I spent Tuesday with the company that runs baggage handling at a mid-sized airport. They operate and repair all their own machines. Porters now walk single suitcases between check-in and transfer belts. They want a driverless luggage carrier instead: a small lifting vehicle with a tray on top that takes one case through the public hall.

**Load**
- One suitcase, up to 700 × 400 mm lying flat, 32 kg.
- 500 N pressed down on either end of the tray must not tip it.
- A 300 N shove lengthwise on the tray's end, or on an emergency stop, must do no damage.

**Stations**
- Belt edges stand 690 to 730 mm above the floor, and the tray must meet each one.
- Vehicles stop on fixed headings, so the tray has to turn to any direction while the vehicle stands.
- The hall already has code labels in the floor for guidance.

**Route**
- At most 900 mm long and 600 mm wide, turning on the spot inside a 1,000 mm circle.
- At least 1.1 m/s, and a stop within 1.2 m on freshly mopped stone.
- Door sills are 5 mm high. Wet cases drip.
- Children will put their fingers anywhere. ISO 3691-4 applies.

**Running**
- Eight hours on a charge.
- Under 140 kg, because two porters must be able to push a dead one aside.
- One fitter with hand tools should change the battery within 15 minutes.

**Business**
- 300 vehicles a year.
- They will pay about €25,000 each, so we need to build it for roughly €15,000, bought parts included.

We would build it as usual: our own machining, sheet metal, welding and assembly, with regional suppliers for castings, mouldings, forgings, extrusions, gears, springs, coatings and electronics.

## Design

**What the hall asks of the vehicle**

The tray sits at about 700 mm, so 500 N on its end tries to tip a light vehicle. The heavy things therefore go low, and the tray stands on a light frame. I count on 127 kg empty and 160 kg loaded for the drives. The other hard cases are a 5 mm sill at full speed, braking on wet stone, and hands near a tray that sinks and turns.

**Turning inside a metre**

Steered wheels at one end would swing the tail wide. Two driven wheels on the middle line let the vehicle spin about its centre. The tray corners then sweep the widest circle, 853 mm across.

Four casters carry the ends. Six wheels on a rigid chassis would lift the driven ones at a sill. Sprung drive wheels would keep touching, but their grip wouldn't grow with the load. So each drive wheel shares a steel rocker with a front caster, pivoted 120 mm ahead of the wheel, and both rear casters hang on a cross beam. All six should stay down, and the drive wheels carry about 37 % of the weight.

A free beam would give no help against roll. Two springs with 740 N of preload, 70 mm off centre, hold it level up to 740 × 0.07 = 52 N m. A 5 mm step under one rear caster raises that to about 58 N m, against 60 N m from the empty vehicle's weight, so whether every wheel keeps touching is to be tested. A rocker overhangs its seat, so a sill throws more than the whole blow on one bearing. Bronze bushes see about 20 MPa there (estimate); whether oil-filled bronze bears it is to be settled with the supplier. The beam is held on both sides and runs in ball bearings.

**Drives**

- **Wheels:** 160 kg at 1 m/s² plus 2 % rolling drag needs 191 N. Two 200 W gearmotors give 11 N m each, or 2 × 11 / 0.08 = 275 N. At 150 rpm the 160 mm wheels run 1.26 m/s.
- **Turntable:** the loaded tray has about 3 kg m² of inertia. Reaching 60°/s in half a second takes 3 × 2.1 = 6 N m, plus friction. A 100 W motor through 50:1 and a 6:1 gear pair gives 80 N m. Its brake holds 96 N m, or 246 N sideways at the tray's end.

**Raising the tray by 60 mm**

A central screw would stand where the floor camera looks down and the slip ring's leads come out. A lift column at one side would put the whole load on its guides as a moment. I use folding links instead: eight of 100 mm, in front and rear pairs joined by tie rods, so the top stays level. A crank and push rod straighten them.

Case and lifted parts weigh about 77 kg, or 755 N. The 400 W gearmotor is limited to 60 N m at the crank, which lifts 47 mm per radian at most: 60 / 0.047 = 1,277 N, taken as 1,270 N.

The links lean, so they push sideways. With 50 kg on the tray and the lift down, that is 95 × 9.81 × 81.8 / 57.5 = 1.33 kN. Two 20 mm posts take it through bushes 25 mm long, at 1.3 MPa.

**Turntable, stand and tray**

A bought slewing ring with outer teeth takes the tipping moment and the drive in one part. The lift frame is milled after welding. Ring seat, reducer bore and guide bores are cut in one set-up, because together they set the gear mesh and the alignment.

Two U-shaped aluminium plates, 20 mm thick, and two side aprons form the stand. They are milled from laser-cut blanks and need no tooling. A 300 N shove gives under 10 MPa in the plates. The tray is 780 × 440 × 18 mm. Solid, it would weigh 16.5 kg; pockets from below leave about 7 kg, which helps both mass and tipping.

**Where the money goes**

Two safety scanners would cover both directions, but they are among the dearest parts. I fit one, at the front. The rear gets a rubber safety edge and is held to 0.1 m/s. After a 0.15 s delay that takes 15 + 5 = 20 mm, and the edge gives 24 mm.

Injection tools for covers this size would be hard to recover at 300 a year. The shell and both end covers are thermoformed ABS, 4 mm thick, and front and rear covers share one tool. It forms the stop button's pocket and the scanner's channels too, so no boxes for these are glued in behind. The forming has to release, so the walls have draft and the covers' sides close in by 1.5° toward the nose.

The chassis is laser-cut S355, welded, with an 8 mm base plate whose weight lies where I want it. Brackets are bent 4 mm steel, thick enough for M4 threads without inserts. Bearing seats are milled aluminium, each set by dowels, except the beam's rear one, which takes its place from the pin.

**Fingers, drips and stopping**

The turntable's rim comes down toward the deck. A hollow trip ring under the rim stops the lift in 4.5 + 0.9 = 5.4 mm, within its 10 mm of give. A formed cover shuts in the gear teeth. Guards behind the wheels and the scanner slot keep hands from links and crank.

Water can enter round the turntable, so a sheet roof sheds it clear of the electrics on the front shelf. Each stop ramps the drives down, sets the brakes, then removes torque, so the lift never hangs free.

**Power and cables**

A 48 V, 20 Ah battery feeds four servo drives through fuses and a contactor, and a converter supplies 24 V. Leads from the lift hang in loops. The card reader's and trip ring's leads pass a slip ring, so the tray can turn without end.

**Building and mending**

Running gear goes onto the welded chassis first, then lift, electrics and skins. The stand is built on the turntable, plugged in while it hangs 60 mm above the ring, and lowered onto two dowels. The battery follows, from behind, under the shell. Changing it means removing the rear cover, rear panel, stop bracket and battery screws: 6 + 4 + 2 + 4 = 16 screws.

**Check against the brief**

- **Size:** met as drawn. With the tray lengthwise it is 807 mm long and about 510 mm wide, or 535 mm over the earthing chain. Moving the wheels outward, as below, makes it about 594 mm, so the chain must then move inward; the new width is to be checked.
- **Turning circle:** met, 853 mm.
- **Belt heights:** met, 678 to 738 mm.
- **Tray heading:** met, endless.
- **Guidance by floor codes:** a camera at the centre reads them; to be tested.
- **Case size:** met, on a 780 × 440 mm tray.
- **32 kg:** met by calculation, 1,270 N against 755 N.
- **500 N on the tray's end:** to be tested. A wheel should first lift at about 600 N.
- **300 N shoves:** to be tested. The strength is enough by calculation: the highest stress is about 110 MPa, in the rear stop bracket of S235. But a shove from behind at tray height may tip the body forward until the rockers meet their stops. What these then bear has to be worked out before release.
- **Speed:** met, 1.26 m/s.
- **Stopping:** 0.19 + 0.79 = 0.98 m at 1 m/s². Wet grip allows at most 0.37 × 0.3 × 9.81 = 1.09 m/s², so this is to be tested.
- **5 mm sills:** to be tested. From rest, the two front casters, with about 490 N on them, need 490 × 17.3 / 27.5 = 310 N. Dry grip gives about 350 N and wet grip 175 N, so on a wet floor it needs a run-up. After a stop there, the controller backs it off first, at the 0.1 m/s allowed astern; how far is to be tested.
- **Drips and finger guarding:** to be tested. The roof sheds over the lift gearmotor, which needs a sealing class that isn't specified yet.
- **Eight hours:** missed if it rolls all day at full draw, and to be tested in daily use. With 10 % kept back, 864 Wh allows 108 W on average, and the 24 V side alone can draw 86 W. Rolling adds 31.4 × 1.26 = 40 W, and 864 / 126 gives 6.9 hours. Before release the battery must grow to at least 126 × 8 / 0.9 / 48 = 23.3 Ah plus the losses of converter and drives and the drag of the ballast, which takes room and mass. The present one has 2 mm of play in its frame and 4 mm to the chassis walls ahead of it, so room for a larger one has to be worked out together with the wider body below.
- **Mass:** to be weighed. The budget is 113 kg, but a first sum of the parts gives about 127 kg. The larger battery, the wider body and the ballast must share the 13 kg that are left.
- **Pushing a dead one aside:** to be tested. A key switch in the rear panel opens the wheel brakes, but only while the battery has charge; a release that works without power must be added.
- **Battery change:** to be timed.
- **ISO 3691-4:** to be assessed. Nothing senses a person beside the turning tray, whose end can press with 160 / 0.39 = 410 N at peak torque; it needs a lower torque limit or a safety edge.
- **Cost:** not costed; the sum against €15,000 is due before release. The single scanner, the formed skins and the untooled metalwork serve it.

One weak spot remains: a sideways push of about 225 N at tray height could tip the vehicle, and an adult can push that hard. The narrow body isn't worth that: before release, the wheels and casters must move outward, within the 600 mm allowed, and ballast go in low, within 140 kg. To stand 300 N, as lengthwise, which is missed now, they need about 75 × 0.7 / (127 × 9.81) = 0.042 m a side, which makes the body about 594 mm wide. The casters' wells would then reach 319 + 63 = 382 mm from the centre, past the base plate's 380 mm, so chassis, skins and cables have to be laid out anew. The model has neither this wider body with its ballast nor the larger battery yet. How hard a push it then stands is to be tested.

design.py (build123d, millimetres) builds the pieces and their assembly, and ends with product, the parts list, where each made piece names the folder of its shop programs. Its other words: bodies: what moves as one, the first standing still; joins: how the copies of a body hold; joints: a tree, each at 0 in the pose drawn; stops: copies that meet at the end of a range; loops: pins that close a linkage; couples: gears, screws, belts and cables; followers: pushed along until they touch; rolls: how it runs on the floor; springs: their two ends; cables: drawn only; order: each copy with the way it comes from, and how far; show: about six seconds of the product at work; along: threaded on before the wire is fixed; carries: the load of its use; yearly: how many are made in a year; spec: the ratings, loads, sizes and flows of such a product; drives: what moves each axis; tools: tool points with their payload. Part 1 of 4:

FILE: design.py
"""Luggage carrier: an under-ride lifting vehicle with a turntable, a stand and a tray. +x is ahead, +y is left."""

from functools import cache
from math import acos, asin, atan2, cos, degrees, hypot, pi, radians, sin, sqrt, tan

from build123d import *


SIDES = (1, -1)  # left and right, or front and rear
PITCH = {3: 0.5, 4: 0.7, 5: 0.8, 6: 1.0, 8: 1.25, 10: 1.5}
CLEAR = {3: 3.4, 4: 4.5, 5: 5.5, 6: 6.6, 8: 9}  # ISO 273, medium
COUNTERBORE = {5: (10, 5), 6: (11, 6.5), 8: (14, 8)}  # for ISO 4762 heads
COUNTERSINK, SMALL_COUNTERSINK = 13.5, 6.8  # for ISO 10642 M6 and M3
LEAD_IN, SLIP, RUN, TAB_PLAY, GLUE = 0.5, 0.03, 0.05, 0.4, 0.05
BEARING_PRESS, PIN_PRESS, BUSH_PRESS = 0.03, 0.04, 0.05  # bronze bushes are pressed in over a mandrel, so that their bores are sized last
SHEET, BEND_R, GUARD_T = 4, 4, 2  # brackets take a full diameter of M4 thread

NOSE, END_R, HALF_W, CORNER_R = 375, 381, 254, 40  # nose and end arc at the seam, half width at the hem
HEM_Z, SEAM_Z, SKIRT_Z, WALL, SEAM_GAP = 25, 238, 18, 4, 1
SIDE_DRAFT, COVER_DRAFT = 2.5, 1.5
DOME_Z, DOME_R, EDGE_R, THROAT_R = 329, 1850, 9, 225
SHOULDER_Y, SHOULDER_Z, SHOULDER_FALL, SHOULDER_RAMP = 188, 311, 3, 25
ARCH_X, ARCH_LEAN, ARCH_R = 168, 15, 135
COVER_CORNER_R = 30
COVER_TOE, TOE_X = 1.5, 200  # a cover's sides close in toward its nose, about this x, so that it leaves its tool lengthwise
FORM_DRAFT, FORM_RIM_R, FORM_FOOT_R = 2, 6, 3  # of the recesses that are formed in a cover
ROUTED_R = 3.5  # corners of routed openings
WINDOW_W, WINDOW_Z = 263, (167, 270)
HEM_SCREW_X, HEM_SCREW_Z, TICK_W, TICK_Z = 144, 45, 2, 51
PANEL_X, PANEL_Z, PANEL_TILT, PANEL_L, PANEL_W, PANEL_T, PANEL_R = 309, 293, 9, 186, 80, 2, 6
RECESS_DRAFT, RECESS_RIM_R, RECESS_FOOT_R = 25, 7, 3
PANEL_SCREWS = [(x, y) for x in (-31, 31) for y in (-84, 84)]
PANEL_OPENING = (42, 180, 8)
BUTTON_Y, BUTTON_HOLE = 72, 22.5  # IEC 60947-5-1 panel hole
SLOT_Z, SLOT_Y, SLOT_LIP = (97, 127), 197, 1  # the routed opening leaves a lip in the channels
CHANNEL_BACK, CHANNEL_RAKE = [(340, 80), (316, 201)], 33  # the slot's channel on each side of the scanner: ends of its back, lean of its outer end
POCKET_W, POCKET_Z, STOP_X, STOP_Z = 72, 185, 353, 211
POCKET_HOLE, POCKET_SCREWS = 32, [(s * 26, STOP_Z) for s in SIDES]  # the pocket's back is screwed to the stop bracket
PORT_W, PORT_H, PORT_Z = 24, 20, 163
NOSE_SCREW_Y, NOSE_SCREW_Z, CORNER_SCREW_X = 33, 58, 275
SKIN_HOLE = 5.5  # wide for M4, so that the plastic can be set and can grow
LAMP_Y, LAMP_EDGE = (90, 209), (204, 192, 218)  # inner and outer end; lower edge at the inner end, the middle, the outer end
LAMP_ANGLE, LAMP_Z, LAMP_R, LED_PITCH, LED_D = 22.5, 220, 364, 49, 10
LAMP_BOARD, LAMP_SCREW_PITCH, BOARD_T, BEZEL, BEZEL_T = (80, 24), 70, 1.6, (158, 50), 2.5
REAR_EDGE_Z, REAR_EDGE_Y, REAR_EDGE_T, REAR_EDGE_R = (19, 44), 205, 36, 8  # the rear has no scanner: its hollow edge switches within 4 and gives 24 more
PLUG_HOLE, EDGE_LEAD = 12, (70, 32)  # passes an M8 plug
NAMEPLATE, NAMEPLATE_AT, RIVET_D = (62, 58, 1), (-238, 55), 3
NAMEPLATE_RIVETS = [(e * (NAMEPLATE[0] / 2 - 5), s * (NAMEPLATE[1] / 2 - 5)) for e in SIDES for s in SIDES]

# ---- Chassis
BASE_Z, BASE_T, BASE_HALF_L, BASE_HALF_W, BASE_R = 20, 8, 374, 246, 380
DECK = BASE_Z + BASE_T
WALL_Y, WALL_T, WALL_X, WALL_TOP, WALL_TABS, TAB_L = 100, 8, (-182, 150), 148, (-120, 95), 40
BRIDGE_Z, BRIDGE_T, BRIDGE_W, BRIDGE_TAB, BRIDGE_EYE = 108, 10, 48, 28, (76, 48)
FRAME_Y, FRAME_Z, REAR_FRAME_Z, FRAME_FOOT_Y, FRAME_LEG_X, FRAME_END = 220, 134, 120, 246, (205, 262), 322
SHELF, REAR_SHELF = FRAME_Z + SHEET, REAR_FRAME_Z + SHEET
FRAME_SCREWS = [(x, s * 239) for x in (217, 250) for s in SIDES]
HEM_BRACKET_W, HEM_FOOT_Y, HEM_FOOT_SCREWS = 38, 221, [(-10, 230), (10, 230)]
CORNER_BRACKET_W, CORNER_FOOT, CORNER_FOOT_SCREW = 12, 36, 28  # measured in from the cover's outside
NOSE_FOOT_X, NOSE_BRACKET_W, NOSE_FOOT_SCREWS = 318, 120, [(340, 48), (340, -48)]
STOP_FOOT_X, STOP_BRACKET_W, STOP_FOOT_SCREWS = 303, 96, [(312, 36), (312, -36)]
REAR_STOP_FOOT_X, REAR_STOP_SCREWS, REAR_TONGUE = 314, [(323, 36), (323, -36)], 344
DECK_W, DECK_HOLE, DRIVER_HOLE = 224, 28, 12  # the flanges under both panel recesses
ROOF_X, ROOF_FALL = (190, 266), 10  # the roof between the throat and the electrics
PORTAL_X, PORTAL_Y, PORTAL_FOOT_X, PORTAL_END, PORTAL_PLAY = 258, 216, 218, 349, 2  # the frame round the battery
PORTAL_SCREWS, PORTAL_GROMMETS = [(x, s * 204) for x in (226, 238) for s in SIDES], [(s * 68, 260) for s in SIDES]
TRAY_SCREWS, CABLE_TRAY_Z, CABLE_TRAY_L, CABLE_TRAY_Y = [(-72, 126), (72, 126)], 141, 160, 184
GUARD_X, GUARD_Y, GUARD_Z, GUARD_SCREWS = 138, 235, (160, 296), [(-60, 169), (60, 169)]
GUARD_NOTCH_X, GUARD_NOTCH_Z = (62, 130), 288  # where the trip ring crosses it
SLOT_GUARD_X, SLOT_GUARD_Y, SLOT_GUARD_L, SLOT_GUARD_LIP, SLOT_GUARD_EAR = (290, 310), 126, 168, 297, 50
GROMMET_AT, GROMMET_HOLE = (273, 24), 25
CAMERA_HOLE, CAMERA_Z, CAMERA_LEG_Y, CAMERA_FEET, CAMERA_SCREWS = 80, 117, 56, [(0, 74), (0, -74)], [(0, 20), (0, -20)]
CHAIN_AT, CHAIN_ANGLE, CHAIN_LUG_T, CHAIN_EYE = [(-262, -228), (-228, -230)], 215, 1.5, (11, 0, -4.5)  # its two lugs; the loop trails outside the caster's track
CHAIN_WIRE, CHAIN_PITCH, CHAIN_W = 2.5, 14, 10  # DIN 5685 short link
CHAIN_LOOP = [(-281, -243, 8), (-293, -245, 4), (-302, -255, 4), (-301, -268, 4), (-290, -275, 4), (-278, -272, 4), (-265, -264, 4), (-254, -258, 4), (-246, -248, 11)]  # where its links meet

# ---- Running gear
WHEEL_R, WHEEL_W, WHEEL_Y, RIM_R, TREAD_GROOVES = 80, 40, 220, 64, 36
WHEEL_BOLTS = [(20 * cos(k * pi / 3), 20 * sin(k * pi / 3)) for k in range(6)]
ROCKER_Y, ROCKER_T, ROCKER_LOW, ROCKER_TOP, SWING = 184, 10, 41, 112, 3
ROCKER_HEEL = 37.5  # it meets the base plate at 3.4 degrees, behind the rubber; the skirt would ground at 3.9
ROCKER_TOE, ROCKER_TOE_X = 32, (61, 73)  # the steel stop of the other way, when the drive wheel rises; it keeps the reducer off the cable tray's screw
PIVOT_X, PIVOT_Z, PIVOT_D = 120, 70, 20  # the drive wheels carry 37 % of the weight; this is also the front tipping line, which bears 620 N on the tray's end
REDUCER_PILOT, REDUCER_BOLTS = 60, [(x, y) for x in (-32, 32) for y in (-32, 32)]  # 80 mm flange
CASTER_X, CASTER_Y, CASTER_H, CASTER_R, CASTER_TRAIL, CASTER_WELL = 255, 150, 90, 32.5, 22, 126
PAD, CASTER_BOLTS = (76, 68, 8), [(x, y) for x in (-29, 29) for y in (-23, 23)]
ROCKER_KNEE = CASTER_X - 48  # where its arm clears the swivelling caster
BEAM_T, BEAM_TOP, BEAM_NECK, BEAM_BORE, PAD_HEEL = 15, 108, 28, 24, 20  # the neck is its depth where the pads fork round it
# Two preloaded springs hold the beam level up to 52 N m, so that the rear casters help against roll: the turned tray bears 600 N on its end.
# On an uneven floor the empty vehicle's weight tilts the beam with 60 N m, so all six wheels stay down.
SPRING_AT, SPRING_D, SPRING_WIRE, SPRING_COILS, SPRING_FREE, SPRING_L = (-226, 70), 30, 5, 5.5, 60, 50  # DIN 2098 5 x 25 x 60: 74 N/mm, 740 N as fitted
PLUNGER_D, PLUNGER_HOLE, PLUNGER_TOP, PLUNGER_THREAD, PLUNGER_TRAVEL, PLUNGER_SOLE, TOMMY = 10, 10.5, 112, 17, 6, (8, 1), (5, 6)  # the hole lets it rock on its sole
BEARING_D, BEARING_W, BEARING_FLANGE, COLLAR_D, COLLAR_W = 37, 9, 2, 26, 3  # F6904
BEARING_SEAT = BEARING_D - BEARING_PRESS  # P7, in aluminium
ROCKER_BUSH_D, ROCKER_BUSH_L = 24, 16  # a rocker hangs beside its seat, so bronze bushes take its blows at a sill
SEAT_W, SEAT_FOOT, SEAT_BOLTS = 36, 12, [(x, y) for x in (-38, 38) for y in (-9, 9)]
SEAT_OFF = COLLAR_W + BEARING_FLANGE + SEAT_W / 2  # from a rocker's face to the middle of its seat
BUFFER_OFF, HEEL_BUFFER_OFF, BUFFER_D, BUFFER_H = 49, 70, 16, 10
DOWEL_D, DOWEL_L, DOWEL_SLIP, SEAT_DOWEL = 6, 16, 6.02, 20  # two dowels set each seat but the beam's aft one on the base plate, one in a hole and one in a slot
SEAT_DOWEL_DEPTH = DOWEL_L - BASE_T + 1
DOWEL_TIGHT = 5.98  # 6 P7 for an m6 dowel: the base plate's holes are open to the floor
CAP_D, CAP_T, END_THREAD = 26, 4, 16

# ---- Lift
STROKE, LINK, LINK_T, LINK_R, TOGGLE_X, LOWER_Z, UPPER_Z = 60, 100, 10, 17, 100, 128, 243
SHAFT_D, BUSH_D, BUSH_FLANGE, END_PLAY, TUBE_D, TUBE_WALL = 16, 20, 2, 0.5, 20, 3
SHAFT_FLOAT = 0.3  # a cross shaft stands this far out of each welded cheek, so that its caps seat on its own ends
LOWER_Y = WALL_Y - END_PLAY - BUSH_FLANGE  # outer faces of the links
UPPER_Y = LOWER_Y - LINK_T - END_PLAY - BUSH_FLANGE
TIE_T, TIE_SPIGOT = 8, 12
CRANK_X, CRANK_Z, CRANK_R, CRANK_T, CRANK_HUB, CRANK_EYE, CRANK_SHAFT, CRANK_PIN, CRANK_KEY = 240, 70, 34, 10, 20, 15, 20, 15, 6
ROD_L, ROD_Y, ROD_T, BALL_D, BALL_W = 150, 23, 10, 26, 12  # GE15
ROD_NOTCH = 42  # depth of its way into the front frame, which it fills most at mid stroke
BALL_SEAT = BALL_D - BEARING_PRESS  # P7
MOTOR_SEAT_Y, SUPPORT_Y, STAND_T, STAND_BOLT, STOP_PIN = -15, 45, 16, 57, 12
POST_X, POST_Y, POST_D, POST_TOP = -150, 68, 20, 306  # the leaning links press the frame onto the posts with 1300 N under 50 kg
GUIDE_D, GUIDE_L, GUIDE_Z, GUIDE_PLAY = 24, 25, 180, 0.05  # ISO 2795 bush, at 1.3 MPa; hung low enough to stay on its post at full lift
GUIDE_FLANGE, GUIDE_PILOT, GUIDE_BARREL, GUIDE_BORE = (54, 8), 32, 31, 22
BUSHING_BOLTS = [(21.5 * cos(a), 21.5 * sin(a)) for a in (pi / 4, 3 * pi / 4, 5 * pi / 4, 7 * pi / 4)]
LIFT_Z, LIFT_T, LIFT_BORE, LIFT_WEB, RAIL_TABS = 263, 10, 110, 50, (-55, 55)
SKIM, RING_SEAT = 1, 172  # the seats of the ring and the guide sleeves are milled flat after welding
RING_Z = LIFT_Z + LIFT_T - SKIM

# ---- Turntable
TABLE_R, TABLE_Z, TABLE_T = 222, 310, 10
TABLE_BOLT_R, TABLE_HOLE_R, SMALL_HOLE_R, SMALL_HOLE_X = 101, 182, 136, 195
HOLE_RAYS = [radians(a + s * 22.5) for a in (90, 270) for s in SIDES]
DOWEL_ANGLE = 45  # of the line through the turntable's two dowels
TABLE_BOLTS, TABLE_DOWELS = ([(TABLE_BOLT_R * cos(radians(a)), TABLE_BOLT_R * sin(radians(a))) for a in angles] for angles in ((0, 90, 180, 270), (DOWEL_ANGLE, DOWEL_ANGLE + 180)))
DOWEL_SLOT, DOWEL_SLOT_DEPTH = (7, 6.04), 7  # the first dowel places the turntable, the second clocks it by a slot in its underside
TABLE_HOLES, TABLE_HOLE_D = [(TABLE_HOLE_R * cos(a), TABLE_HOLE_R * sin(a)) for a in HOLE_RAYS], 10
SMALL_HOLES, SMALL_HOLE_D = [(SMALL_HOLE_R * cos(a), SMALL_HOLE_R * sin(a)) for a in HOLE_RAYS] + [(e * SMALL_HOLE_X, 0) for e in SIDES], 6
TABLE_HOLE_DEPTH = 5  # blind, so that no finger passes to the gear cover's rim
TETHER_R, TETHER_ANGLE = 36, -90  # the screw that takes the slip ring's rotor round
SLIP_RING_D, SLIP_RING_FLANGE = 22, (44.5, 2)  # 22 mm capsule
SLIP_RING_SCREWS = [(17.5 * cos(a), 17.5 * sin(a)) for a in (radians(TETHER_ANGLE + 60 + 120 * k) for k in range(3))]
MODULE, RING_TEETH, PINION_TEETH, BACKLASH = 2, 126, 21, 0.2  # off each gear; the mesh bears 0.5 of centre error
PINION_X, PINION_Z, PINION_W, PINION_BORE, PINION_KEY = -MODULE * (RING_TEETH + PINION_TEETH) / 2, 281, 20, 14, 5
RING_BOLTS, RING_DOWELS = [(70 * cos((k + 0.5) * pi / 4), 70 * sin((k + 0.5) * pi / 4)) for k in range(8)], [(70, 0), (-70, 0)]
TURN_PILOT, TURN_BOLTS = 50, [(35 * cos(a), 35 * sin(a)) for a in (pi / 4, 3 * pi / 4, 5 * pi / 4, 7 * pi / 4)]  # 60 mm flange
ZERO_AT, DOWEL_DEPTH = (0, -112), 6
RING_DOWEL_OUT = 5  # the inner ring's dowels stand out under it: the one by the pinion places it on the lift frame, the other clocks it by a slot
GEAR_R, GEAR_NOSE, GEAR_H, GEAR_WALL, GEAR_DRAFT, GEAR_OPENING = 135, (181.5, 36), 34, 2.5, 3, 119  # cover round ring and pinion
GEAR_SCREWS = [(x, y) for x in (-89, 89) for y in (-89, 89)]

# ---- Stand and tray; heights are from the turntable's top
STAND_Z = TABLE_Z + TABLE_T
U_X, U_T, U_HALF, U_FOOT, U_H, U_CHAMFER = 185, 20, 216, 117, 340, 1.5
U_POST, U_WINDOW_Z, U_WINDOW_Y, U_WINDOW_R = 32, (44, 220, 277), (92, 154), 9
APRON_H, APRON_T, APRON_SCREW_Z = 100, 10, (255, 325)
BAR_W, BAR_H, BAR_R, BAR_BOLT_Y, U_BOLT = 30, 28, 7, 85, (101, 15)
LINER_T, LINER_Z, LINER_SCREWS = 1, (10, 296), [(195, 157), (-195, 157), (144, 109), (-144, 109), (124, 18), (-124, 18), *[(x, z) for x in (-20, 20) for z in (153, 286)]]
TRAY_L, TRAY_W, TRAY_T, TRAY_R, TRAY_CHAMFER = 780, 440, 18, 60, 2
TRAY_BOLT_Y = (-150, 0, 150)
TRAY_FLOOR, TRAY_RIM, TRAY_RIB = 5, 14, 8  # pockets underneath
TRAY_TOP = STAND_Z + U_H + TRAY_T
GROOVE_Y, GROOVE_W, GROOVE_DEPTH, LEAD_HOLE = 20, 8, 6, 18  # way of the reader's cable
TRIP_RING = (400, 442, 18)  # hollow, under the turntable's rim: it switches within 3 and gives 10 more
TABLE_GROOVE = [(-TRIP_RING[0] / 2 - 5, GROOVE_Y), (-52, GROOVE_Y)]
GROOVE_COVER, GROOVE_COVER_AT, GROOVE_COVER_R, GROOVE_COVER_T = (124, 30), (-134, 24), 4, 3  # sunk in the turntable's underside
GROOVE_COVER_SCREWS = [(-9, 8), (-44, 8)]  # their holes end under the foot bar and the U frame
REBATE_DEPTH, REBATE_PLAY, LEAD_ROOM = GROOVE_COVER_T + 0.2, 0.4, 4
FRAME_GROOVE = [(-GROOVE_Y, -10), (0, 318)]
READER, READER_SCREW_X, READER_BAND = (108, 98, 14), 30, 6

# ---- Suitcase; places are from the middle of its underside
CASE, CASE_X, CASE_R, CASE_CROWN_X, CASE_CROWN_R = (600, 410, 265), 66, 52, -130, 4500
CASE_RIB_L, CASE_RIB_REACH, CASE_RIB_H = 400, 53, 4  # the sunk field over each long shoulder of the lid, and how far it reaches in from the edge
CASE_FLUTES, CASE_FLUTE = (-80, 0, 80), (400, 44)  # between the lid's ribs
ZIP_Z, ZIP_BEADS, ZIP_SLIDERS = (117, 161), (119, 137, 143, 159), [(-2, 128), (16, 128)]
CASE_HANDLE, CASE_HANDLE_X, CASE_HANDLE_Z, CASE_LOCK, CASE_LOCK_AT = (256, 26, 22), -40, 98, (102, 36, 11), (153, 92)
SPINNER_Y, SPINNER_Z, SPINNER_X, SPINNER_SWIVEL = 166, (54, 224), -304, (14, 90)
SPINNER_D, SPINNER_T, SPINNER_TRACK, SPINNER_AXLE, SPINNER_RIM = 64, 12, 64, (24, 37), 52

# ---- Electrics: middle of each unit, and half the pitch of its two screws
DRIVE_AT, DRIVE_EAR = [(253, y) for y in (193, 160, -160, -193)], 41  # left wheel, turntable, lift, right wheel
CONTROLLER_AT, RELAY_AT, CONTACTOR_AT, FUSES_AT = (253, -119), (253, 63), (253, 104), (253, 133)
PRECHARGE_AT, PRECHARGE_EAR, STRIP_SOCKET_AT, STRIP_SOCKET_EAR = (313, 124), 30, (-337, -100), 18
BOARD_AT, BOARD, BOARD_LIFT = (253, -44), (92, 100), 8
BOARD_HOLES = [(x, y) for x in (-41, 41) for y in (-45, 45)]
BOARD_PLUGS = dict(zip(
    ("supply", "rear left lamp", "left eye", "centre eye", "right eye", "controller", "start button", "right lamp", "left lamp", "relay", "upper limit", "lower limit", "speaker", "reader", "zero switch", "rear right lamp"),
    [(x, y) for x in (-36, 36) for y in (32, 16, 0, -16, -32)] + [(x, y) for y in (40, -40) for x in (-16, 0, 16)]))
CONVERTER_AT, IMU_AT, RESISTOR_AT, SPEAKER_AT = (-78, 40), (-88, -50), (105, 78), (110, 22)
CONVERTER_EAR, IMU_EAR, RESISTOR_EAR, SPEAKER_EAR = 42, 24, 52, 37
BATTERY, BATTERY_X = (126, 380, 110), -249  # low enough to slide out aft, under the shell
BATTERY_EAR, BATTERY_SCREWS = (4, 48, 56), [(s * 204, z) for s in SIDES for z in (160, 196)]
EYE_AT, EYE_SCREW = [(-311, -56, 0), (-311, -115, 18), (-311, 115, -18)], 7  #: x, y, turn

MIN3, MAX3 = (Align.CENTER, Align.CENTER, Align.MIN), (Align.CENTER, Align.CENTER, Align.MAX)
UP, DOWN, AHEAD, ASTERN, LEFT, RIGHT = (0, 0, 1), (0, 0, -1), (1, 0, 0), (-1, 0, 0), (0, 1, 0), (0, -1, 0)


def knee(lift):
    """The front knee of the folding links, (x, z), at a height of the lift."""
    rise = (UPPER_Z + lift - LOWER_Z) / 2
    return TOGGLE_X + sqrt(LINK**2 - rise**2), LOWER_Z + rise


def crank_angle(lift):
    """The crank's angle above +x at a height of the lift."""
    x, z = knee(lift)
    span = hypot(x - CRANK_X, z - CRANK_Z)
    return degrees(atan2(z - CRANK_Z, x - CRANK_X) - acos((span**2 + CRANK_R**2 - ROD_L**2) / (2 * span * CRANK_R)))


def polar(radius, angle):
    return radius * cos(radians(angle)), radius * sin(radians(angle))


KNEE_X, KNEE_Z = knee(0)
LINK_ANGLE = degrees(asin((KNEE_Z - LOWER_Z) / LINK))
CRANK_LOW, CRANK_HIGH = crank_angle(0), crank_angle(STROKE)
PIN_X, PIN_Z = CRANK_X + polar(CRANK_R, CRANK_LOW)[0], CRANK_Z + polar(CRANK_R, CRANK_LOW)[1]
ROD_ANGLE = degrees(atan2(KNEE_Z - PIN_Z, KNEE_X - PIN_X))
WEB_LEAN = degrees(asin((CRANK_HUB - CRANK_EYE) / CRANK_R))
STOP_LEAD = degrees(asin((CRANK_HUB + STOP_PIN / 2 + 0.05) / CRANK_R)) - WEB_LEAN
STOP_PINS = [polar(CRANK_R, CRANK_LOW - STOP_LEAD), polar(CRANK_R, CRANK_HIGH + STOP_LEAD)]
LIMITS = [polar(CRANK_R, CRANK_LOW), polar(CRANK_R, CRANK_HIGH)]
BEAM_FACE, BEAM_BACK = (-CASTER_X + s * BEAM_T / 2 for s in SIDES)
BUFFERS = [(PIVOT_X + x, s * (ROCKER_Y + ROCKER_T / 2)) for s in SIDES for x in (BUFFER_OFF, -HEEL_BUFFER_OFF)] + [(-CASTER_X, s * BUFFER_OFF) for s in SIDES]
SEAT_SCREWS = [(PIVOT_X + x, s * (ROCKER_Y - SEAT_OFF) + y) for s in SIDES for x, y in SEAT_BOLTS] + [(middle + y, x) for middle in (BEAM_FACE + SEAT_OFF, BEAM_BACK - SEAT_OFF) for x, y in SEAT_BOLTS]
STAND_SCREWS = [(CRANK_X + e * STAND_BOLT, y + STAND_T / 2) for y in (MOTOR_SEAT_Y, SUPPORT_Y) for e in SIDES]
SEAT_MIDDLES = [(PIVOT_X, s * (ROCKER_Y - SEAT_OFF)) for s in SIDES] + [(CRANK_X, y + STAND_T / 2) for y in (MOTOR_SEAT_Y, SUPPORT_Y)]
SEAT_DOWELS = [(x + e * SEAT_DOWEL, y) for x, y in SEAT_MIDDLES for e in SIDES] + [(BEAM_FACE + SEAT_OFF, s * SEAT_DOWEL) for s in SIDES]
BAR_BOLTS = [(e * (U_X - U_T - BAR_W / 2), s * BAR_BOLT_Y) for e in SIDES for s in SIDES]
TRAY_BOLTS = [(e * (U_X - U_T / 2), y) for e in SIDES for y in TRAY_BOLT_Y]


def both_ends(points):
    """Places at the front, then the same turned to the rear."""
    return [(e * x, e * y) for e in SIDES for x, y in points]


def ears(at, half, across=False):
    return [(at[0], at[1] + s * half) if across else (at[0] + s * half, at[1]) for s in SIDES]


HEM_SCREWS = [(e * HEM_SCREW_X + x, s * y) for s in SIDES for e in SIDES for x, y in HEM_FOOT_SCREWS]
POSTS = ears((POST_X, 0), POST_Y, True)
FLOOR_UNIT_SCREWS = ears(CONVERTER_AT, CONVERTER_EAR, True) + ears(IMU_AT, IMU_EAR, True) + ears(RESISTOR_AT, RESISTOR_EAR) + ears(SPEAKER_AT, SPEAKER_EAR)
SHELF_UNIT_SCREWS = [p for at in (*DRIVE_AT, CONTROLLER_AT, RELAY_AT, CONTACTOR_AT, FUSES_AT) for p in ears(at, DRIVE_EAR)] + ears(PRECHARGE_AT, PRECHARGE_EAR, True)
STRIP_SOCKET_SCREWS = ears(STRIP_SOCKET_AT, STRIP_SOCKET_EAR, True)
SLOT_GUARD_SCREWS = [p for s in SIDES for p in ears((SLOT_GUARD_LIP, s * SLOT_GUARD_Y), SLOT_GUARD_EAR, True)]
TETHER_AT = polar(TETHER_R, TETHER_ANGLE)
GROOVE_SCREWS = [(GROOVE_COVER_AT[0] + x, GROOVE_COVER_AT[1] + y) for x, y in GROOVE_COVER_SCREWS]
SPRINGS = ears((SPRING_AT[0], 0), SPRING_AT[1], True)
BOARD_POSTS = [(BOARD_AT[0] + x, BOARD_AT[1] + y) for x, y in BOARD_HOLES]
EYE_SCREWS = [(x + polar(EYE_SCREW, turn + a)[0], y + polar(EYE_SCREW, turn + a)[1]) for x, y, turn in EYE_AT for a in (90, -90)]


# ---------------------------------------------------------------- features that many pieces share

def drill(plane, points, d, depth, mouth=0):
    """Holes into the piece at hand from a plane; mouth is the diameter of a 90 degree countersink or lead-in."""
    with Locations(plane), Locations(*points):
        Cylinder(d / 2, depth, align=MAX3, mode=Mode.SUBTRACT)
        if mouth:
            Cone(d / 2, mouth / 2, (mouth - d) / 2, align=MAX3, mode=Mode.SUBTRACT)


def seat(plane, points, d, depth):
    """Reamed or bored holes with a lead-in."""
    drill(plane, points, d, depth, d + 2 * LEAD_IN)


def counterbore(plane, points, thread, depth):
    drill(plane, points, CLEAR[thread], depth)
    drill(plane, points, *COUNTERBORE[thread])


def block(x, y, z, mode=Mode.ADD):
    """A box between two values on each axis."""
    with Locations((sum(x) / 2, sum(y) / 2, sum(z) / 2)):
        Box(abs(x[1] - x[0]), abs(y[1] - y[0]), abs(z[1] - z[0]), mode=mode)


def barrel(d, z, at=(0, 0), plane=Plane.XY, mode=Mode.ADD):
    """A cylinder between two heights over a plane."""
    with Locations(plane), Locations((*at, min(z))):
        Cylinder(d / 2, abs(z[1] - z[0]), align=MIN3, mode=mode)


def outline(*corners):
    """A polygon whose corners are (x, y) or (x, y, radius)."""
    area = sum(a[0] * b[1] - b[0] * a[1] for a, b in zip(corners, corners[1:] + corners[:1]))
    with BuildSketch(mode=Mode.PRIVATE) as shape:
        Polygon(*[c[:2] for c in corners[::1 if area > 0 else -1]], align=None)
        for corner in corners:
            if len(corner) == 3:
                fillet(shape.vertices().sort_by_distance((*corner[:2], 0))[0], corner[2])
    return shape.sketch


def mirrored(*corners):
    """The corners of a half, followed by their mirror images across x = 0."""
    return (*corners, *[(-c[0], *c[1:]) for c in reversed(corners)])


def turned(*points):
    """A solid of revolution about z from (radius, z) points."""
    half = outline(*points)
    with BuildPart(mode=Mode.PRIVATE) as body:
        with BuildSketch(Plane.XZ):
            add(half)
        revolve(axis=Axis.Z)
    return body.part


def folded(line, thickness=SHEET, radius=BEND_R):
    """The section of a bent sheet about the corners of its middle surface."""
    ways = [(Vector(b) - Vector(a)).normalized() for a, b in zip(line, line[1:])]
    faces = []
    for side in SIDES:
        face = []
        for k, corner in enumerate(line):
            a, b = ways[max(k - 1, 0)], ways[min(k, len(ways) - 1)]
            at = Vector(corner) + Vector(-a.Y - b.Y, a.X + b.X) * (side * thickness / 2 / (1 + a.dot(b)))
            face.append((at.X, at.Y, radius + thickness * (side * a.cross(b).Z < 0)) if 0 < k < len(ways) else (at.X, at.Y))
        faces.append(face)
    return outline(*faces[0], *reversed(faces[1]))


def gear(teeth):
    """An involute outline, 20 degrees, with a tooth on +x."""
    pitch, pressure = MODULE * teeth / 2, radians(20)
    base, root, tip = pitch * cos(pressure), pitch - 1.25 * MODULE, pitch + MODULE
    involute = lambda angle: tan(angle) - angle
    half = lambda r: degrees((pi * MODULE / 2 - BACKLASH) / 2 / pitch + involute(pressure) - involute(acos(min(1, base / r))))
    start, edges = max(base, root), []
    for k in range(teeth):
        at, step = 360 * k / teeth, 360 / teeth
        spot = lambda r, s: (*polar(r, at + s * half(r)), 0)
        foot = half(start) + (degrees(0.22 * MODULE / root) if start > root else 0)
        for s in SIDES:
            edges.append(Edge.make_three_point_arc(spot(start, s), spot((start + tip) / 2, s), spot(tip, s)))
            if start > root:
                edges.append(Edge.make_tangent_arc(spot(start, s), (*polar(-1, at + s * half(start)), 0), (*polar(root, at + s * foot), 0)))
        edges += [Edge.make_line(spot(tip, -1), spot(tip, 1)), Edge.make_line((*polar(root, at + foot), 0), (*polar(root, at + step - foot), 0))]
    face = Face(Wire(edges))
    return face if face.normal_at().Z > 0 else -face


def level(z, up=1):
    """A level plane whose coordinates are x and y, seen from above or, with y reversed, from below."""
    return Plane((0, 0, z), x_dir=AHEAD, z_dir=(0, 0, up))


# ---------------------------------------------------------------- skin

def side_y(z, inset=0):
    """Half the skin's width at a height."""
    return HALF_W - inset - (z - HEM_Z) * tan(radians(SIDE_DRAFT))


def nose_x(z, inset=0):
    """An end cover's flat nose at a height."""
    return NOSE - inset + (SEAM_Z - z) * tan(radians(COVER_DRAFT))


def side_plane(side, x, z):
    """The skin's leaning side at a place, facing out."""
    return Plane((x, side * side_y(z), z), x_dir=(-side, 0, 0), z_dir=(0, side * cos(radians(SIDE_DRAFT)), sin(radians(SIDE_DRAFT))))


def toed(side):
    """Turns what lies on the shell's side onto the front cover's."""
    y = side * side_y(HEM_SCREW_Z)
    return Pos(TOE_X, y) * Rot(0, 0, -side * COVER_TOE) * Pos(-TOE_X, -y)


def cheek_plane(side, x, z):
    """The front cover's side at a place, facing out."""
    return Plane(toed(side) * side_plane(side, x, z).location)


def nose_plane():
    """The front nose at its screws, facing out; its x is the robot's y."""
    return Plane((nose_x(NOSE_SCREW_Z), 0, NOSE_SCREW_Z), x_dir=LEFT, z_dir=(cos(radians(COVER_DRAFT)), 0, sin(radians(COVER_DRAFT))))


def panel_plane(end=1, lift=0):
    """The floor of the panel recess at the front (1) or rear (-1)."""
    tilt = radians(PANEL_TILT)
    return Plane((end * PANEL_X, 0, PANEL_Z), x_dir=(end * cos(tilt), 0, -sin(tilt)), z_dir=(end * sin(tilt), 0, cos(tilt))).offset(lift)


def flange_z(x):
    """The middle surface of a flange that lies under a panel recess."""
    return PANEL_Z - (x - PANEL_X) * tan(radians(PANEL_TILT)) - (WALL + SHEET / 2) / cos(radians(PANEL_TILT))


def lamp_plane(side):
    """The lit face of a front lamp board."""
    return Plane((*polar(LAMP_R, side * LAMP_ANGLE), LAMP_Z), x_dir=(*polar(1, side * LAMP_ANGLE + 90), 0), z_dir=(*polar(1, side * LAMP_ANGLE), 0))


@cache
def hull(inset, draft, z0, z1, corner=CORNER_R, wall=side_plane):
    """The body's plan drawn up with draft: flat sides, arcs at the ends, flat noses, round corners."""
    grow = lambda z: (SEAM_Z - z) * tan(radians(draft)) - inset
    with BuildPart(mode=Mode.PRIVATE) as body:
        with Locations((0, 0, z0)):
            Cone(END_R + grow(z0), END_R + grow(z1), z1 - z0, align=MIN3, rotation=(0, 0, 90))
        for side in SIDES:
            split(bisect_by=wall(side, 0, HEM_Z).offset(-inset), keep=Keep.BOTTOM)
        fillet([e for e in body.edges() if e.bounding_box().size.Z > 1], corner - inset)
        with BuildSketch(Plane.XZ):
            Polygon(*mirrored((NOSE + grow(z0), z0), (NOSE + grow(z1), z1)), align=None)
        extrude(amount=NOSE, both=True, mode=Mode.INTERSECT)
    return body.part


@cache
def shell_body(inset, z0):
    """The white shell as one solid with its faces moved in by inset: dome, shoulders and panel recesses."""
    dome_r, dome_centre = DOME_R - inset, Vector(0, 0, DOME_Z - DOME_R)
    plan = hull(inset, SIDE_DRAFT, z0, DOME_Z + 10)
    with BuildPart(mode=Mode.PRIVATE) as body:
        add(plan)
        with BuildSketch(Plane.YZ):
            with BuildLine():
                dome = CenterArc((0, dome_centre.Z), dome_r, 75, 15)
                Polyline(dome @ 1, (0, z0 - 1), ((dome @ 0).X, z0 - 1), dome @ 0)
            make_face()
        revolve(axis=Axis.Z, mode=Mode.INTERSECT)
        with BuildSketch(Plane.YZ):  # shoulders
            y, z = SHOULDER_Y - inset * tan(radians(SHOULDER_RAMP / 2)), SHOULDER_Z - inset
            Polygon((y, z), (y + 80, z - 80 * tan(radians(SHOULDER_FALL))), (y + 80, z + 30), (y - 30 / tan(radians(SHOULDER_RAMP)), z + 30), align=None)
            mirror(about=Plane.YZ)
        extrude(amount=NOSE, both=True, mode=Mode.SUBTRACT)
        on_rim = lambda p: p.Z > SEAM_Z and (abs(p.Y) > side_y(p.Z, inset) - 1 or hypot(p.X, p.Y) > NOSE - 12)
        fillet([e for e in body.edges() if on_rim(e @ 0.5)], EDGE_R - inset)
        for end in SIDES:
            floor = panel_plane(end, -inset)
            for rise in (0, 20):
                out = 2.5 + inset * tan(radians(45 - RECESS_DRAFT / 2)) + rise * tan(radians(RECESS_DRAFT))
                with BuildSketch(floor.offset(rise)):
                    RectangleRounded(PANEL_W + 2 * out, PANEL_L + 2 * out, PANEL_R + out)
            loft(ruled=True, mode=Mode.SUBTRACT)
            fillet([e for e in body.edges(Select.NEW) if abs(((e @ 0.5) - dome_centre).length - dome_r) < 0.01], RECESS_RIM_R - inset)
            fillet(body.faces().sort_by_distance(floor.origin)[0].edges(), RECESS_FOOT_R + inset)
    return body.part


def arch(gap=0):
    """Side view of the opening that the front end cover fills."""
    top, lean = SEAM_Z - gap, tan(radians(ARCH_LEAN))
    foot = ARCH_X + gap - HEM_Z * lean
    return outline((foot, 0), (NOSE + 40, 0), (NOSE + 40, top), (foot + top * lean, top, ARCH_R - gap))


def lamp_outline(side):
    """A lamp's notch seen from ahead, (y, z)."""
    (inner, outer), (first, middle, last) = LAMP_Y, LAMP_EDGE
    top = SEAM_Z + 10
    corners = [(inner, top), (inner, first, 14), ((inner + outer) / 2, middle, 110), (outer, last, 10), (outer, top)]
    return outline(*[(side * c[0], *c[1:]) for c in corners])


def make_shell():
    outer, inner, opening = shell_body(0, HEM_Z), shell_body(WALL, HEM_Z - 5), arch()
    with BuildPart() as shell:
        add(outer)
        add(inner, mode=Mode.SUBTRACT)
        with BuildSketch(Plane.XZ):  # arches, side windows, and the slit that marks the wheel axis
            add(opening)
            mirror(about=Plane.YZ)
            with Locations((0, sum(WINDOW_Z) / 2)):
                RectangleRounded(WINDOW_W, WINDOW_Z[1] - WINDOW_Z[0], ROUTED_R)
            with Locations((0, HEM_Z)):
                SlotOverall(2 * (TICK_Z - HEM_Z), TICK_W, rotation=90)
        extrude(amount=NOSE, both=True, mode=Mode.SUBTRACT)
        barrel(2 * THROAT_R, (WINDOW_Z[1], DOME_Z + 1), mode=Mode.SUBTRACT)
        for end in SIDES:
            with BuildSketch(Plane.XY.offset(WINDOW_Z[1])):
                with Locations((end * PANEL_X, 0)):
                    RectangleRounded(*PANEL_OPENING)
            extrude(amount=50, mode=Mode.SUBTRACT)
            drill(panel_plane(end, 1), PANEL_SCREWS, CLEAR[3], WALL + 2)
        for side in SIDES:
            drill(side_plane(side, 0, HEM_SCREW_Z).offset(1), ears((0, 0), HEM_SCREW_X), SKIN_HOLE, WALL + 2)
    return shell.part


def recess(inset, back, ends, heights):
    """The room of a recess in the front cover, made larger by inset: an upright back between two places, the lean of its two ends, and its floor and roof at the back."""
    first, last = (Vector(*place) for place in back)
    lean, deepest = radians(FORM_DRAFT), min(first.X, last.X)
    walls = [Plane(first, z_dir=(last - first).cross(Vector(UP))), Plane(first, z_dir=(*polar(1, 90 - ends[0]), 0)), Plane(last, z_dir=(*polar(1, ends[1] - 90), 0)),
             *[Plane((deepest, 0, z), z_dir=(sin(lean), 0, up * cos(lean))) for z, up in zip(heights, SIDES)]]
    with BuildPart(mode=Mode.PRIVATE) as room:
        block((ARCH_X, NOSE + 30), (-NOSE, NOSE), (0, 2 * DOME_Z))
        for wall in walls:
            split(bisect_by=wall.offset(-inset))
        fillet([e for e in room.edges() if e.center().X < NOSE + 29], FORM_FOOT_R + inset)
    return room.part


@cache
def cover_body(inset, z0, z1):
    """An end cover as one solid with its faces moved in by inset: the stop button's pocket and the slot's two channels are formed in it."""
    plan = hull(inset, COVER_DRAFT, z0, z1, COVER_CORNER_R, cheek_plane)
    pocket = recess(inset, [(STOP_X + WALL, -s * POCKET_W / 2) for s in SIDES], (FORM_DRAFT, FORM_DRAFT), (POCKET_Z, SEAM_Z + 10))
    channel = recess(inset, CHANNEL_BACK, (FORM_DRAFT, CHANNEL_RAKE), SLOT_Z)
    rooms = [pocket, channel, channel.mirror(Plane.XZ)]
    with BuildPart(mode=Mode.PRIVATE) as body:
        add(plan)
        for room in rooms:
            add(room, mode=Mode.SUBTRACT)
            fillet(body.edges(Select.NEW), FORM_RIM_R - inset)
    return body.part


def cover_openings():
    """What is routed out of an end cover, seen from ahead."""
    lamps = [lamp_outline(side) for side in SIDES]
    with BuildSketch(mode=Mode.PRIVATE) as openings:
        with Locations((0, sum(SLOT_Z) / 2)):
            RectangleRounded(2 * SLOT_Y, SLOT_Z[1] - SLOT_Z[0] - 2 * SLOT_LIP, ROUTED_R)
        with Locations((0, PORT_Z)):
            RectangleRounded(PORT_W, PORT_H, ROUTED_R)
        with Locations((0, STOP_Z)):
            Circle(POCKET_HOLE / 2)
        add(lamps)
    return openings.sketch


POCKET_PLANE, CORNER_PLANES = Plane.YZ.offset(STOP_X + WALL), [cheek_plane(s, CORNER_SCREW_X, HEM_SCREW_Z) for s in SIDES]
COVER_SCREWS = [(nose_plane(), ears((0, 0), NOSE_SCREW_Y)), (POCKET_PLANE, POCKET_SCREWS), *[(plane, [(0, 0)]) for plane in CORNER_PLANES]]
CORNER_BRACKETS = [toed(s) * Pos(CORNER_SCREW_X, s * side_y(HEM_SCREW_Z), DECK) * Rot(0, 0, 90 - 90 * s) for s in SIDES]
CORNER_FOOT_SCREWS = both_ends([tuple((place * Pos(0, -CORNER_FOOT_SCREW)).position)[:2] for place in CORNER_BRACKETS])


@cache
def make_end_cover():
    """One formed skin, on six screws: two in the nose, two in the pocket and one at each corner."""
    outer, inner = cover_body(0, SKIRT_Z, DOME_Z), cover_body(WALL, SKIRT_Z - 5, DOME_Z + 5)
    side_view, openings = arch(SEAM_GAP), cover_openings()
    with BuildPart() as cover:
        add(outer)
        add(inner, mode=Mode.SUBTRACT)
        with BuildSketch(Plane.XZ):
            add(side_view)
        extrude(amount=NOSE, both=True, mode=Mode.INTERSECT)
        with BuildSketch(Plane.YZ.offset(NOSE - 80)):
            add(openings)
        extrude(amount=100, mode=Mode.SUBTRACT)
        for plane, places in COVER_SCREWS:
            drill(plane.offset(1), places, SKIN_HOLE, WALL + 2)
    return cover.part


NAMEPLATE_PLANE = cheek_plane(1, -NAMEPLATE_AT[0], NAMEPLATE_AT[1])  # on a cover that faces ahead


def make_rear_cover():
    """An end cover that is also drilled for the nameplate and the safety edge. Drawn facing ahead."""
    blank = make_end_cover()
    with BuildPart() as cover:
        add(blank)
        drill(NAMEPLATE_PLANE.offset(1), NAMEPLATE_RIVETS, RIVET_D, WALL + 2)
        drill(Plane.YZ.offset(NOSE + 10), [EDGE_LEAD], PLUG_HOLE, 16)  # for the plug of the edge that covers it
    return cover.part


def behind_cover(inset):
    """The room behind an end cover's wall, made smaller by inset, in a lamp's own frame."""
    return lamp_plane(1).to_local_coords(hull(WALL + GLUE + inset, COVER_DRAFT, SLOT_Z[1], DOME_Z))


def make_lamp_bezel():
    """Glued behind a lamp's notch; the lamp board lies on its bosses, at z = 0."""
    outer, inner = behind_cover(0), behind_cover(BEZEL_T)
    with BuildPart() as bezel:
        with BuildSketch(level(-5)):
            with Locations((0, SEAM_Z - SEAM_GAP - LAMP_Z)):
                RectangleRounded(*BEZEL, 3, align=(Align.CENTER, Align.MAX))
        extrude(amount=25)
        add(outer, mode=Mode.INTERSECT)
        add(inner, mode=Mode.SUBTRACT)
        with Locations(*ears((0, 0), LAMP_SCREW_PITCH / 2)):  # bosses
            Cone(2.8, 3, 10, align=MIN3)
            Cone(1.2, 1.1, 9, align=MIN3, mode=Mode.SUBTRACT)
        drill(level(20), ears((0, 0), LED_PITCH / 2), LED_D + 0.5, 20)
    return bezel.part


PANEL_BUTTONS = [(0, -BUTTON_Y), (0, BUTTON_Y), (0, 0)]


def panel(buttons):
    with BuildPart() as plate:
        with BuildSketch():
            RectangleRounded(PANEL_W, PANEL_L, PANEL_R)
        extrude(amount=PANEL_T)
        drill(level(PANEL_T), PANEL_SCREWS, CLEAR[3], PANEL_T)
        drill(level(PANEL_T), buttons, BUTTON_HOLE, PANEL_T)
    return plate.part


def make_button_panel():
    return panel(PANEL_BUTTONS)


def make_rear_panel():
    return panel([(0, 0)])  # for the brake release


def make_nameplate():
    with BuildPart() as plate:
        with BuildSketch():
            RectangleRounded(*NAMEPLATE[:2], 2)
        extrude(amount=NAMEPLATE[2])
        drill(level(NAMEPLATE[2]), NAMEPLATE_RIVETS, CLEAR[RIVET_D], NAMEPLATE[2])
    return plate.part

# ---------------------------------------------------------------- turntable, stand and tray

def make_turntable():
    with BuildPart() as table:
        Cylinder(TABLE_R, TABLE_T, align=MIN3)
        chamfer(table.edges().group_by(Axis.Z)[-1], U_CHAMFER)
        top = level(TABLE_T)
        drill(top, TABLE_BOLTS, CLEAR[6], TABLE_T, COUNTERSINK)
        drill(top, TABLE_HOLES, TABLE_HOLE_D, TABLE_HOLE_DEPTH)
        drill(top, SMALL_HOLES, SMALL_HOLE_D, TABLE_HOLE_DEPTH)
        drill(top, BAR_BOLTS, 8, TABLE_T)  # M8
        with BuildSketch():  # groove from the ring's bore past the rear frame to the trip ring
            SlotCenterPoint((Vector(TABLE_GROOVE[0]) + TABLE_GROOVE[1]) / 2, TABLE_GROOVE[1], GROOVE_W)
        extrude(amount=REBATE_DEPTH + LEAD_ROOM, mode=Mode.SUBTRACT)
        with BuildSketch(), Locations(GROOVE_COVER_AT):  # rebate for its cover
            RectangleRounded(*(v + REBATE_PLAY for v in GROOVE_COVER), GROOVE_COVER_R)
        extrude(amount=REBATE_DEPTH, mode=Mode.SUBTRACT)
        drill(top, GROOVE_SCREWS, 3, TABLE_T)  # M3
        drill(top, [(U_T - U_X, GROOVE_Y)], LEAD_HOLE, TABLE_T)
        drill(top, [TETHER_AT], CLEAR[3], TABLE_T, SMALL_COUNTERSINK)
        seat(level(0, -1), [(x, -y) for x, y in TABLE_DOWELS[:1]], DOWEL_SLIP, TABLE_T)
        with BuildSketch(), Locations(TABLE_DOWELS[1]):  # the second dowel's slot points at the first
            SlotOverall(*DOWEL_SLOT, rotation=DOWEL_ANGLE)
        extrude(amount=DOWEL_SLOT_DEPTH, mode=Mode.SUBTRACT)
        chamfer(table.edges(Select.LAST).group_by(Axis.Z)[0], LEAD_IN)
        drill(top, TABLE_DOWELS[1:], SMALL_HOLE_D, TABLE_T)
    return table.part


def make_groove_cover():
    """Shuts the two leads into the turntable's groove; its face z = 0 looks down."""
    with BuildPart() as cover:
        with BuildSketch():
            RectangleRounded(*GROOVE_COVER, GROOVE_COVER_R)
        extrude(amount=GROOVE_COVER_T)
        drill(level(0, -1), [(x, -y) for x, y in GROOVE_COVER_SCREWS], CLEAR[3], GROOVE_COVER_T, SMALL_COUNTERSINK)
    return cover.part


def u_outline(inset=0, rebates=True):
    """A U frame seen from ahead, with its two windows."""
    knee_z, (low, wide, high), (narrow, broad) = U_H - APRON_H, U_WINDOW_Z, U_WINDOW_Y
    with BuildSketch(mode=Mode.PRIVATE) as window:
        with BuildLine():
            Polyline((narrow, low), (U_POST, low), (U_POST, high), (broad, high), (broad, wide))
            TangentArc((broad, wide), (narrow, low), tangent=(0, -1))
        make_face()
        fillet([v for v in window.vertices() if abs(v.Y - wide) > 1], U_WINDOW_R)
        if inset:
            offset(amount=inset)
    with BuildSketch(mode=Mode.PRIVATE) as shape:
        with BuildLine():
            Polyline((U_FOOT - inset, 0), (0, 0), (0, U_H), (U_HALF - inset, U_H), (U_HALF - inset, knee_z))
            TangentArc((U_HALF - inset, knee_z), (U_FOOT - inset, 0), tangent=(0, -1))
        make_face()
        add(window.sketch, mode=Mode.SUBTRACT)
        if rebates:
            with Locations((U_HALF - APRON_T, knee_z)):
                Rectangle(2 * APRON_T, 2 * APRON_H, align=Align.MIN, mode=Mode.SUBTRACT)
                with Locations((2, 2)):
                    Circle(3.2, mode=Mode.SUBTRACT)  # corner relief
        mirror(about=Plane.YZ)
    return shape.sketch


def make_u_frame():
    """Lies on its inner face; x is across the robot, y is up."""
    shape = u_outline()
    with BuildPart() as frame:
        with BuildSketch():
            add(shape)
        extrude(amount=U_T)
        shown = frame.faces().sort_by(Axis.Z)[-1]
        arms = [e for e in shown.outer_wire().edges() if e.geom_type == GeomType.CIRCLE and e.radius > U_HALF]
        chamfer(arms + [e for w in shown.inner_wires() for e in w.edges()], U_CHAMFER)
        counterbore(level(U_T), ears((0, U_BOLT[1]), U_BOLT[0]), 8, U_T)
        drill(level(0, -1), [(x, -y) for x, y in LINER_SCREWS], 3, 9)
        drill(Plane((0, U_H, U_T / 2), x_dir=AHEAD, z_dir=LEFT), [(y, 0) for y in TRAY_BOLT_Y], 6, END_THREAD)
        for side in SIDES:
            drill(Plane((side * (U_HALF - APRON_T), 0, U_T / 2), x_dir=LEFT, z_dir=(side, 0, 0)), [(z, 0) for z in APRON_SCREW_Z], 6, END_THREAD + 2)
        with BuildSketch():
            SlotCenterPoint((Vector(FRAME_GROOVE[0]) + FRAME_GROOVE[1]) / 2, FRAME_GROOVE[1], GROOVE_W)
        extrude(amount=GROOVE_DEPTH, mode=Mode.SUBTRACT)
    return frame.part


def make_frame_liner():
    """Covers the cable groove on a U frame's inner face."""
    shape = u_outline(1.5, False)
    with BuildPart() as liner:
        with BuildSketch():
            add(shape)
            with Locations((0, LINER_Z[0])):
                Rectangle(2 * (U_HALF - APRON_T) - 2, LINER_Z[1] - LINER_Z[0], align=(Align.CENTER, Align.MIN), mode=Mode.INTERSECT)
            Rectangle(2 * (U_FOOT + 1), 2 * (BAR_H + 1), mode=Mode.SUBTRACT)  # room for the foot bar
        extrude(amount=LINER_T)
        drill(level(LINER_T), LINER_SCREWS, CLEAR[3], LINER_T)
    return liner.part


def make_foot_bar():
    """Its face y = 0 lies on the U frame."""
    shape = outline(*mirrored((U_FOOT, 0), (U_FOOT, BAR_W, BAR_R)))
    with BuildPart() as bar:
        with BuildSketch():
            add(shape)
        extrude(amount=BAR_H)
        chamfer([e for e in bar.edges().group_by(Axis.Z)[-1] if e.center().Y > 0.1], U_CHAMFER)
        counterbore(level(BAR_H), ears((0, BAR_W / 2), BAR_BOLT_Y), 8, BAR_H)
        drill(Plane.XZ, ears((0, U_BOLT[1]), U_BOLT[0]), 8, BAR_W)
    return bar.part


APRON_SCREWS = [(e * (U_X - U_T / 2), z - U_H + APRON_H / 2) for e in SIDES for z in APRON_SCREW_Z]


def make_apron():
    with BuildPart() as apron:
        Box(2 * U_X, APRON_H - 0.4, APRON_T, align=MIN3)
        counterbore(level(APRON_T), APRON_SCREWS, 6, APRON_T)
        drill(level(APRON_T), ears((0, 0), READER_SCREW_X), CLEAR[4], APRON_T)  # reader screws
        drill(level(APRON_T), [(0, 25)], PLUG_HOLE, APRON_T)  # reader cable
    return apron.part


def tray_pockets():
    """Pockets between the rim, the ribs and the lands over the U frames."""
    land, half, row = U_X - U_T, TRAY_L / 2 - TRAY_RIM, (TRAY_W - 2 * TRAY_RIM + TRAY_RIB) / 3
    with BuildSketch(mode=Mode.PRIVATE) as pockets:
        for x0, x1 in ((TRAY_RIB / 2, land - 2), (U_X + 2, half)):
            with Locations(((x0 + x1) / 2, 0)), GridLocations(0, row, 1, 3):
                RectangleRounded(x1 - x0, row - TRAY_RIB, 12)
        mirror(about=Plane.YZ)
        RectangleRounded(2 * half, TRAY_W - 2 * TRAY_RIM + 0.002, TRAY_R - TRAY_RIM, mode=Mode.INTERSECT)
    return pockets.sketch


def make_tray():
    pockets = tray_pockets()
    with BuildPart() as tray:
        with BuildSketch():
            RectangleRounded(TRAY_L, TRAY_W, TRAY_R)
        extrude(amount=TRAY_T)
        chamfer(tray.edges().group_by(Axis.Z)[-1], TRAY_CHAMFER)
        extrude(pockets, amount=TRAY_T - TRAY_FLOOR, dir=UP, mode=Mode.SUBTRACT)
        drill(level(TRAY_T), TRAY_BOLTS, CLEAR[6], TRAY_T, COUNTERSINK)
    return tray.part


# ---------------------------------------------------------------- chassis

def make_base_plate():
    with BuildPart() as base:
        with BuildSketch():
            Circle(BASE_R)
            Rectangle(2 * BASE_HALF_L, 2 * BASE_HALF_W, mode=Mode.INTERSECT)
        extrude(amount=BASE_T)
        fillet([e for e in base.edges().filter_by(Axis.Z) if abs(e.center().Y) > BASE_HALF_W - 1], CORNER_R - WALL)
        with BuildSketch():
            with GridLocations(0, 2 * (WHEEL_Y + 10), 1, 2):
                RectangleRounded(140, WHEEL_W + 26, 6)
            with GridLocations(2 * CASTER_X, 2 * CASTER_Y, 2, 2):
                Circle(CASTER_WELL / 2)
            Circle(CAMERA_HOLE / 2)
            with Locations(*[(x, s * (WALL_Y + WALL_T / 2)) for x in WALL_TABS for s in SIDES]):
                Rectangle(TAB_L + TAB_PLAY, WALL_T + TAB_PLAY)
            with Locations(SPEAKER_AT), GridLocations(0, 17, 1, 3):
                SlotOverall(36, 8.5)
        extrude(amount=BASE_T, mode=Mode.SUBTRACT)
        top = level(BASE_T)
        seat(top, POSTS, SHAFT_D, BASE_T)
        drill(top, STAND_SCREWS, 8, BASE_T)
        drill(top, SEAT_SCREWS, 6, BASE_T)
        drill(top, SEAT_DOWELS, DOWEL_TIGHT, BASE_T)
        drill(top, BUFFERS + both_ends(FRAME_SCREWS + NOSE_FOOT_SCREWS) + HEM_SCREWS + CAMERA_FEET + CHAIN_AT, 5, BASE_T)
        drill(top, FLOOR_UNIT_SCREWS + STRIP_SOCKET_SCREWS + CORNER_FOOT_SCREWS, 4, BASE_T)
    return base.part


def make_chassis_wall():
    """Drawn flat: x as on the robot, y is the height over the floor."""
    rear, front = WALL_X
    shape = outline((rear, DECK), (front, DECK), (front, WALL_TOP - 50, 20), (TOGGLE_X + 20, WALL_TOP, 16), (-TOGGLE_X - 20, WALL_TOP, 16), (rear, BRIDGE_Z + BRIDGE_T + 12, 8))
    with BuildPart() as wall:
        with BuildSketch():
            add(shape)
            with Locations(*[(x, DECK) for x in WALL_TABS]):
                Rectangle(TAB_L, 2 * (BASE_T - 1))
            with Locations((POST_X, BRIDGE_Z + BRIDGE_T / 2)):
                Rectangle(BRIDGE_TAB + TAB_PLAY, BRIDGE_T + TAB_PLAY, mode=Mode.SUBTRACT)
            with Locations((-10, 74)), GridLocations(100, 0, 3, 1):
                RectangleRounded(64, 48, 14, mode=Mode.SUBTRACT)
        extrude(amount=WALL_T)
        seat(level(0, -1), ears((0, -LOWER_Z), TOGGLE_X), SHAFT_D, WALL_T)
        drill(level(WALL_T), TRAY_SCREWS, 4, WALL_T)
    return wall.part


def make_guide_bridge():
    """The posts pass through it and stand in the base plate; set screws keep them down. The turntable's motor dips through its eye."""
    with BuildPart() as bridge:
        with BuildSketch():
            Rectangle(BRIDGE_W, 2 * WALL_Y)
            Rectangle(BRIDGE_TAB, 2 * (WALL_Y + WALL_T - 1))
            with Locations((PINION_X - POST_X, 0)):
                RectangleRounded(BRIDGE_EYE[0], BRIDGE_EYE[0], 10)
                RectangleRounded(BRIDGE_EYE[1], BRIDGE_EYE[1], 8, mode=Mode.SUBTRACT)
        extrude(amount=BRIDGE_T)
        seat(level(BRIDGE_T), ears((0, 0), POST_Y, True), POST_D, BRIDGE_T)
        drill(Plane.YZ.offset(BRIDGE_W / 2), ears((0, BRIDGE_T / 2), POST_Y), 5, BRIDGE_W / 2)
    return bridge.part


def hat(foot, leg, top, thickness=SHEET):
    """Middle surface of a hat section that stands on z = 0; leg and top are its inside."""
    return mirrored((foot, thickness / 2), (leg + thickness / 2, thickness / 2), (leg + thickness / 2, top + thickness / 2))


FRAME_LINE, REAR_FRAME_LINE = (hat(FRAME_FOOT_Y, FRAME_Y, z - DECK) for z in (FRAME_Z, REAR_FRAME_Z))
CAMERA_LINE = hat(CAMERA_LEG_Y + 27, CAMERA_LEG_Y, CAMERA_Z - DECK)
HEM_LINE = [(HEM_FOOT_Y, SHEET / 2), (side_y(DECK + SHEET / 2, WALL + SHEET / 2), SHEET / 2), (side_y(HEM_SCREW_Z + 11, WALL + SHEET / 2), HEM_SCREW_Z + 11 - DECK)]
CORNER_LINE = [(-CORNER_FOOT, SHEET / 2), *[(y - side_y(HEM_SCREW_Z), z) for y, z in HEM_LINE[1:]]]
NOSE_LINE = [(NOSE_FOOT_X, SHEET / 2), (nose_x(DECK + SHEET / 2, WALL + SHEET / 2), SHEET / 2), (nose_x(NOSE_SCREW_Z + 14, WALL + SHEET / 2), NOSE_SCREW_Z + 14 - DECK)]
STOP_LINE = [(STOP_FOOT_X, SHEET / 2), (STOP_X - SHEET / 2, SHEET / 2), *[(x, flange_z(x) - SHELF) for x in (STOP_X - SHEET / 2, ROOF_X[1])],
             (ROOF_X[0], flange_z(ROOF_X[1]) - (ROOF_X[1] - ROOF_X[0]) * tan(radians(ROOF_FALL)) - SHELF)]
REAR_STOP_LINE = [(REAR_STOP_FOOT_X, SHEET / 2), (STOP_X - SHEET / 2, SHEET / 2), (STOP_X - SHEET / 2, SEAM_Z - 2 - REAR_SHELF)]
PORTAL_LINE = [(PORTAL_FOOT_X, SHEET / 2), (PORTAL_X - SHEET / 2, SHEET / 2), *[(x, flange_z(x) - REAR_SHELF) for x in (PORTAL_X - SHEET / 2, PORTAL_END)]]
CABLE_TRAY_LINE = [(SHEET / 2, -26), (SHEET / 2, SHEET / 2), *[(CABLE_TRAY_Y - WALL_Y - WALL_T - SHEET / 2, z) for z in (SHEET / 2, 36)]]
GUARD_LINE = mirrored((GUARD_X + GUARD_T / 2, GUARD_Y), (GUARD_X + GUARD_T / 2, CABLE_TRAY_Y + GUARD_T / 2))
SLOT_GUARD_LINE = [(SLOT_GUARD_X[0], -GUARD_T / 2), *[(SLOT_GUARD_X[1] - GUARD_T / 2, z) for z in (-GUARD_T / 2, SLOT_Z[0] + 2 - FRAME_Z)]]
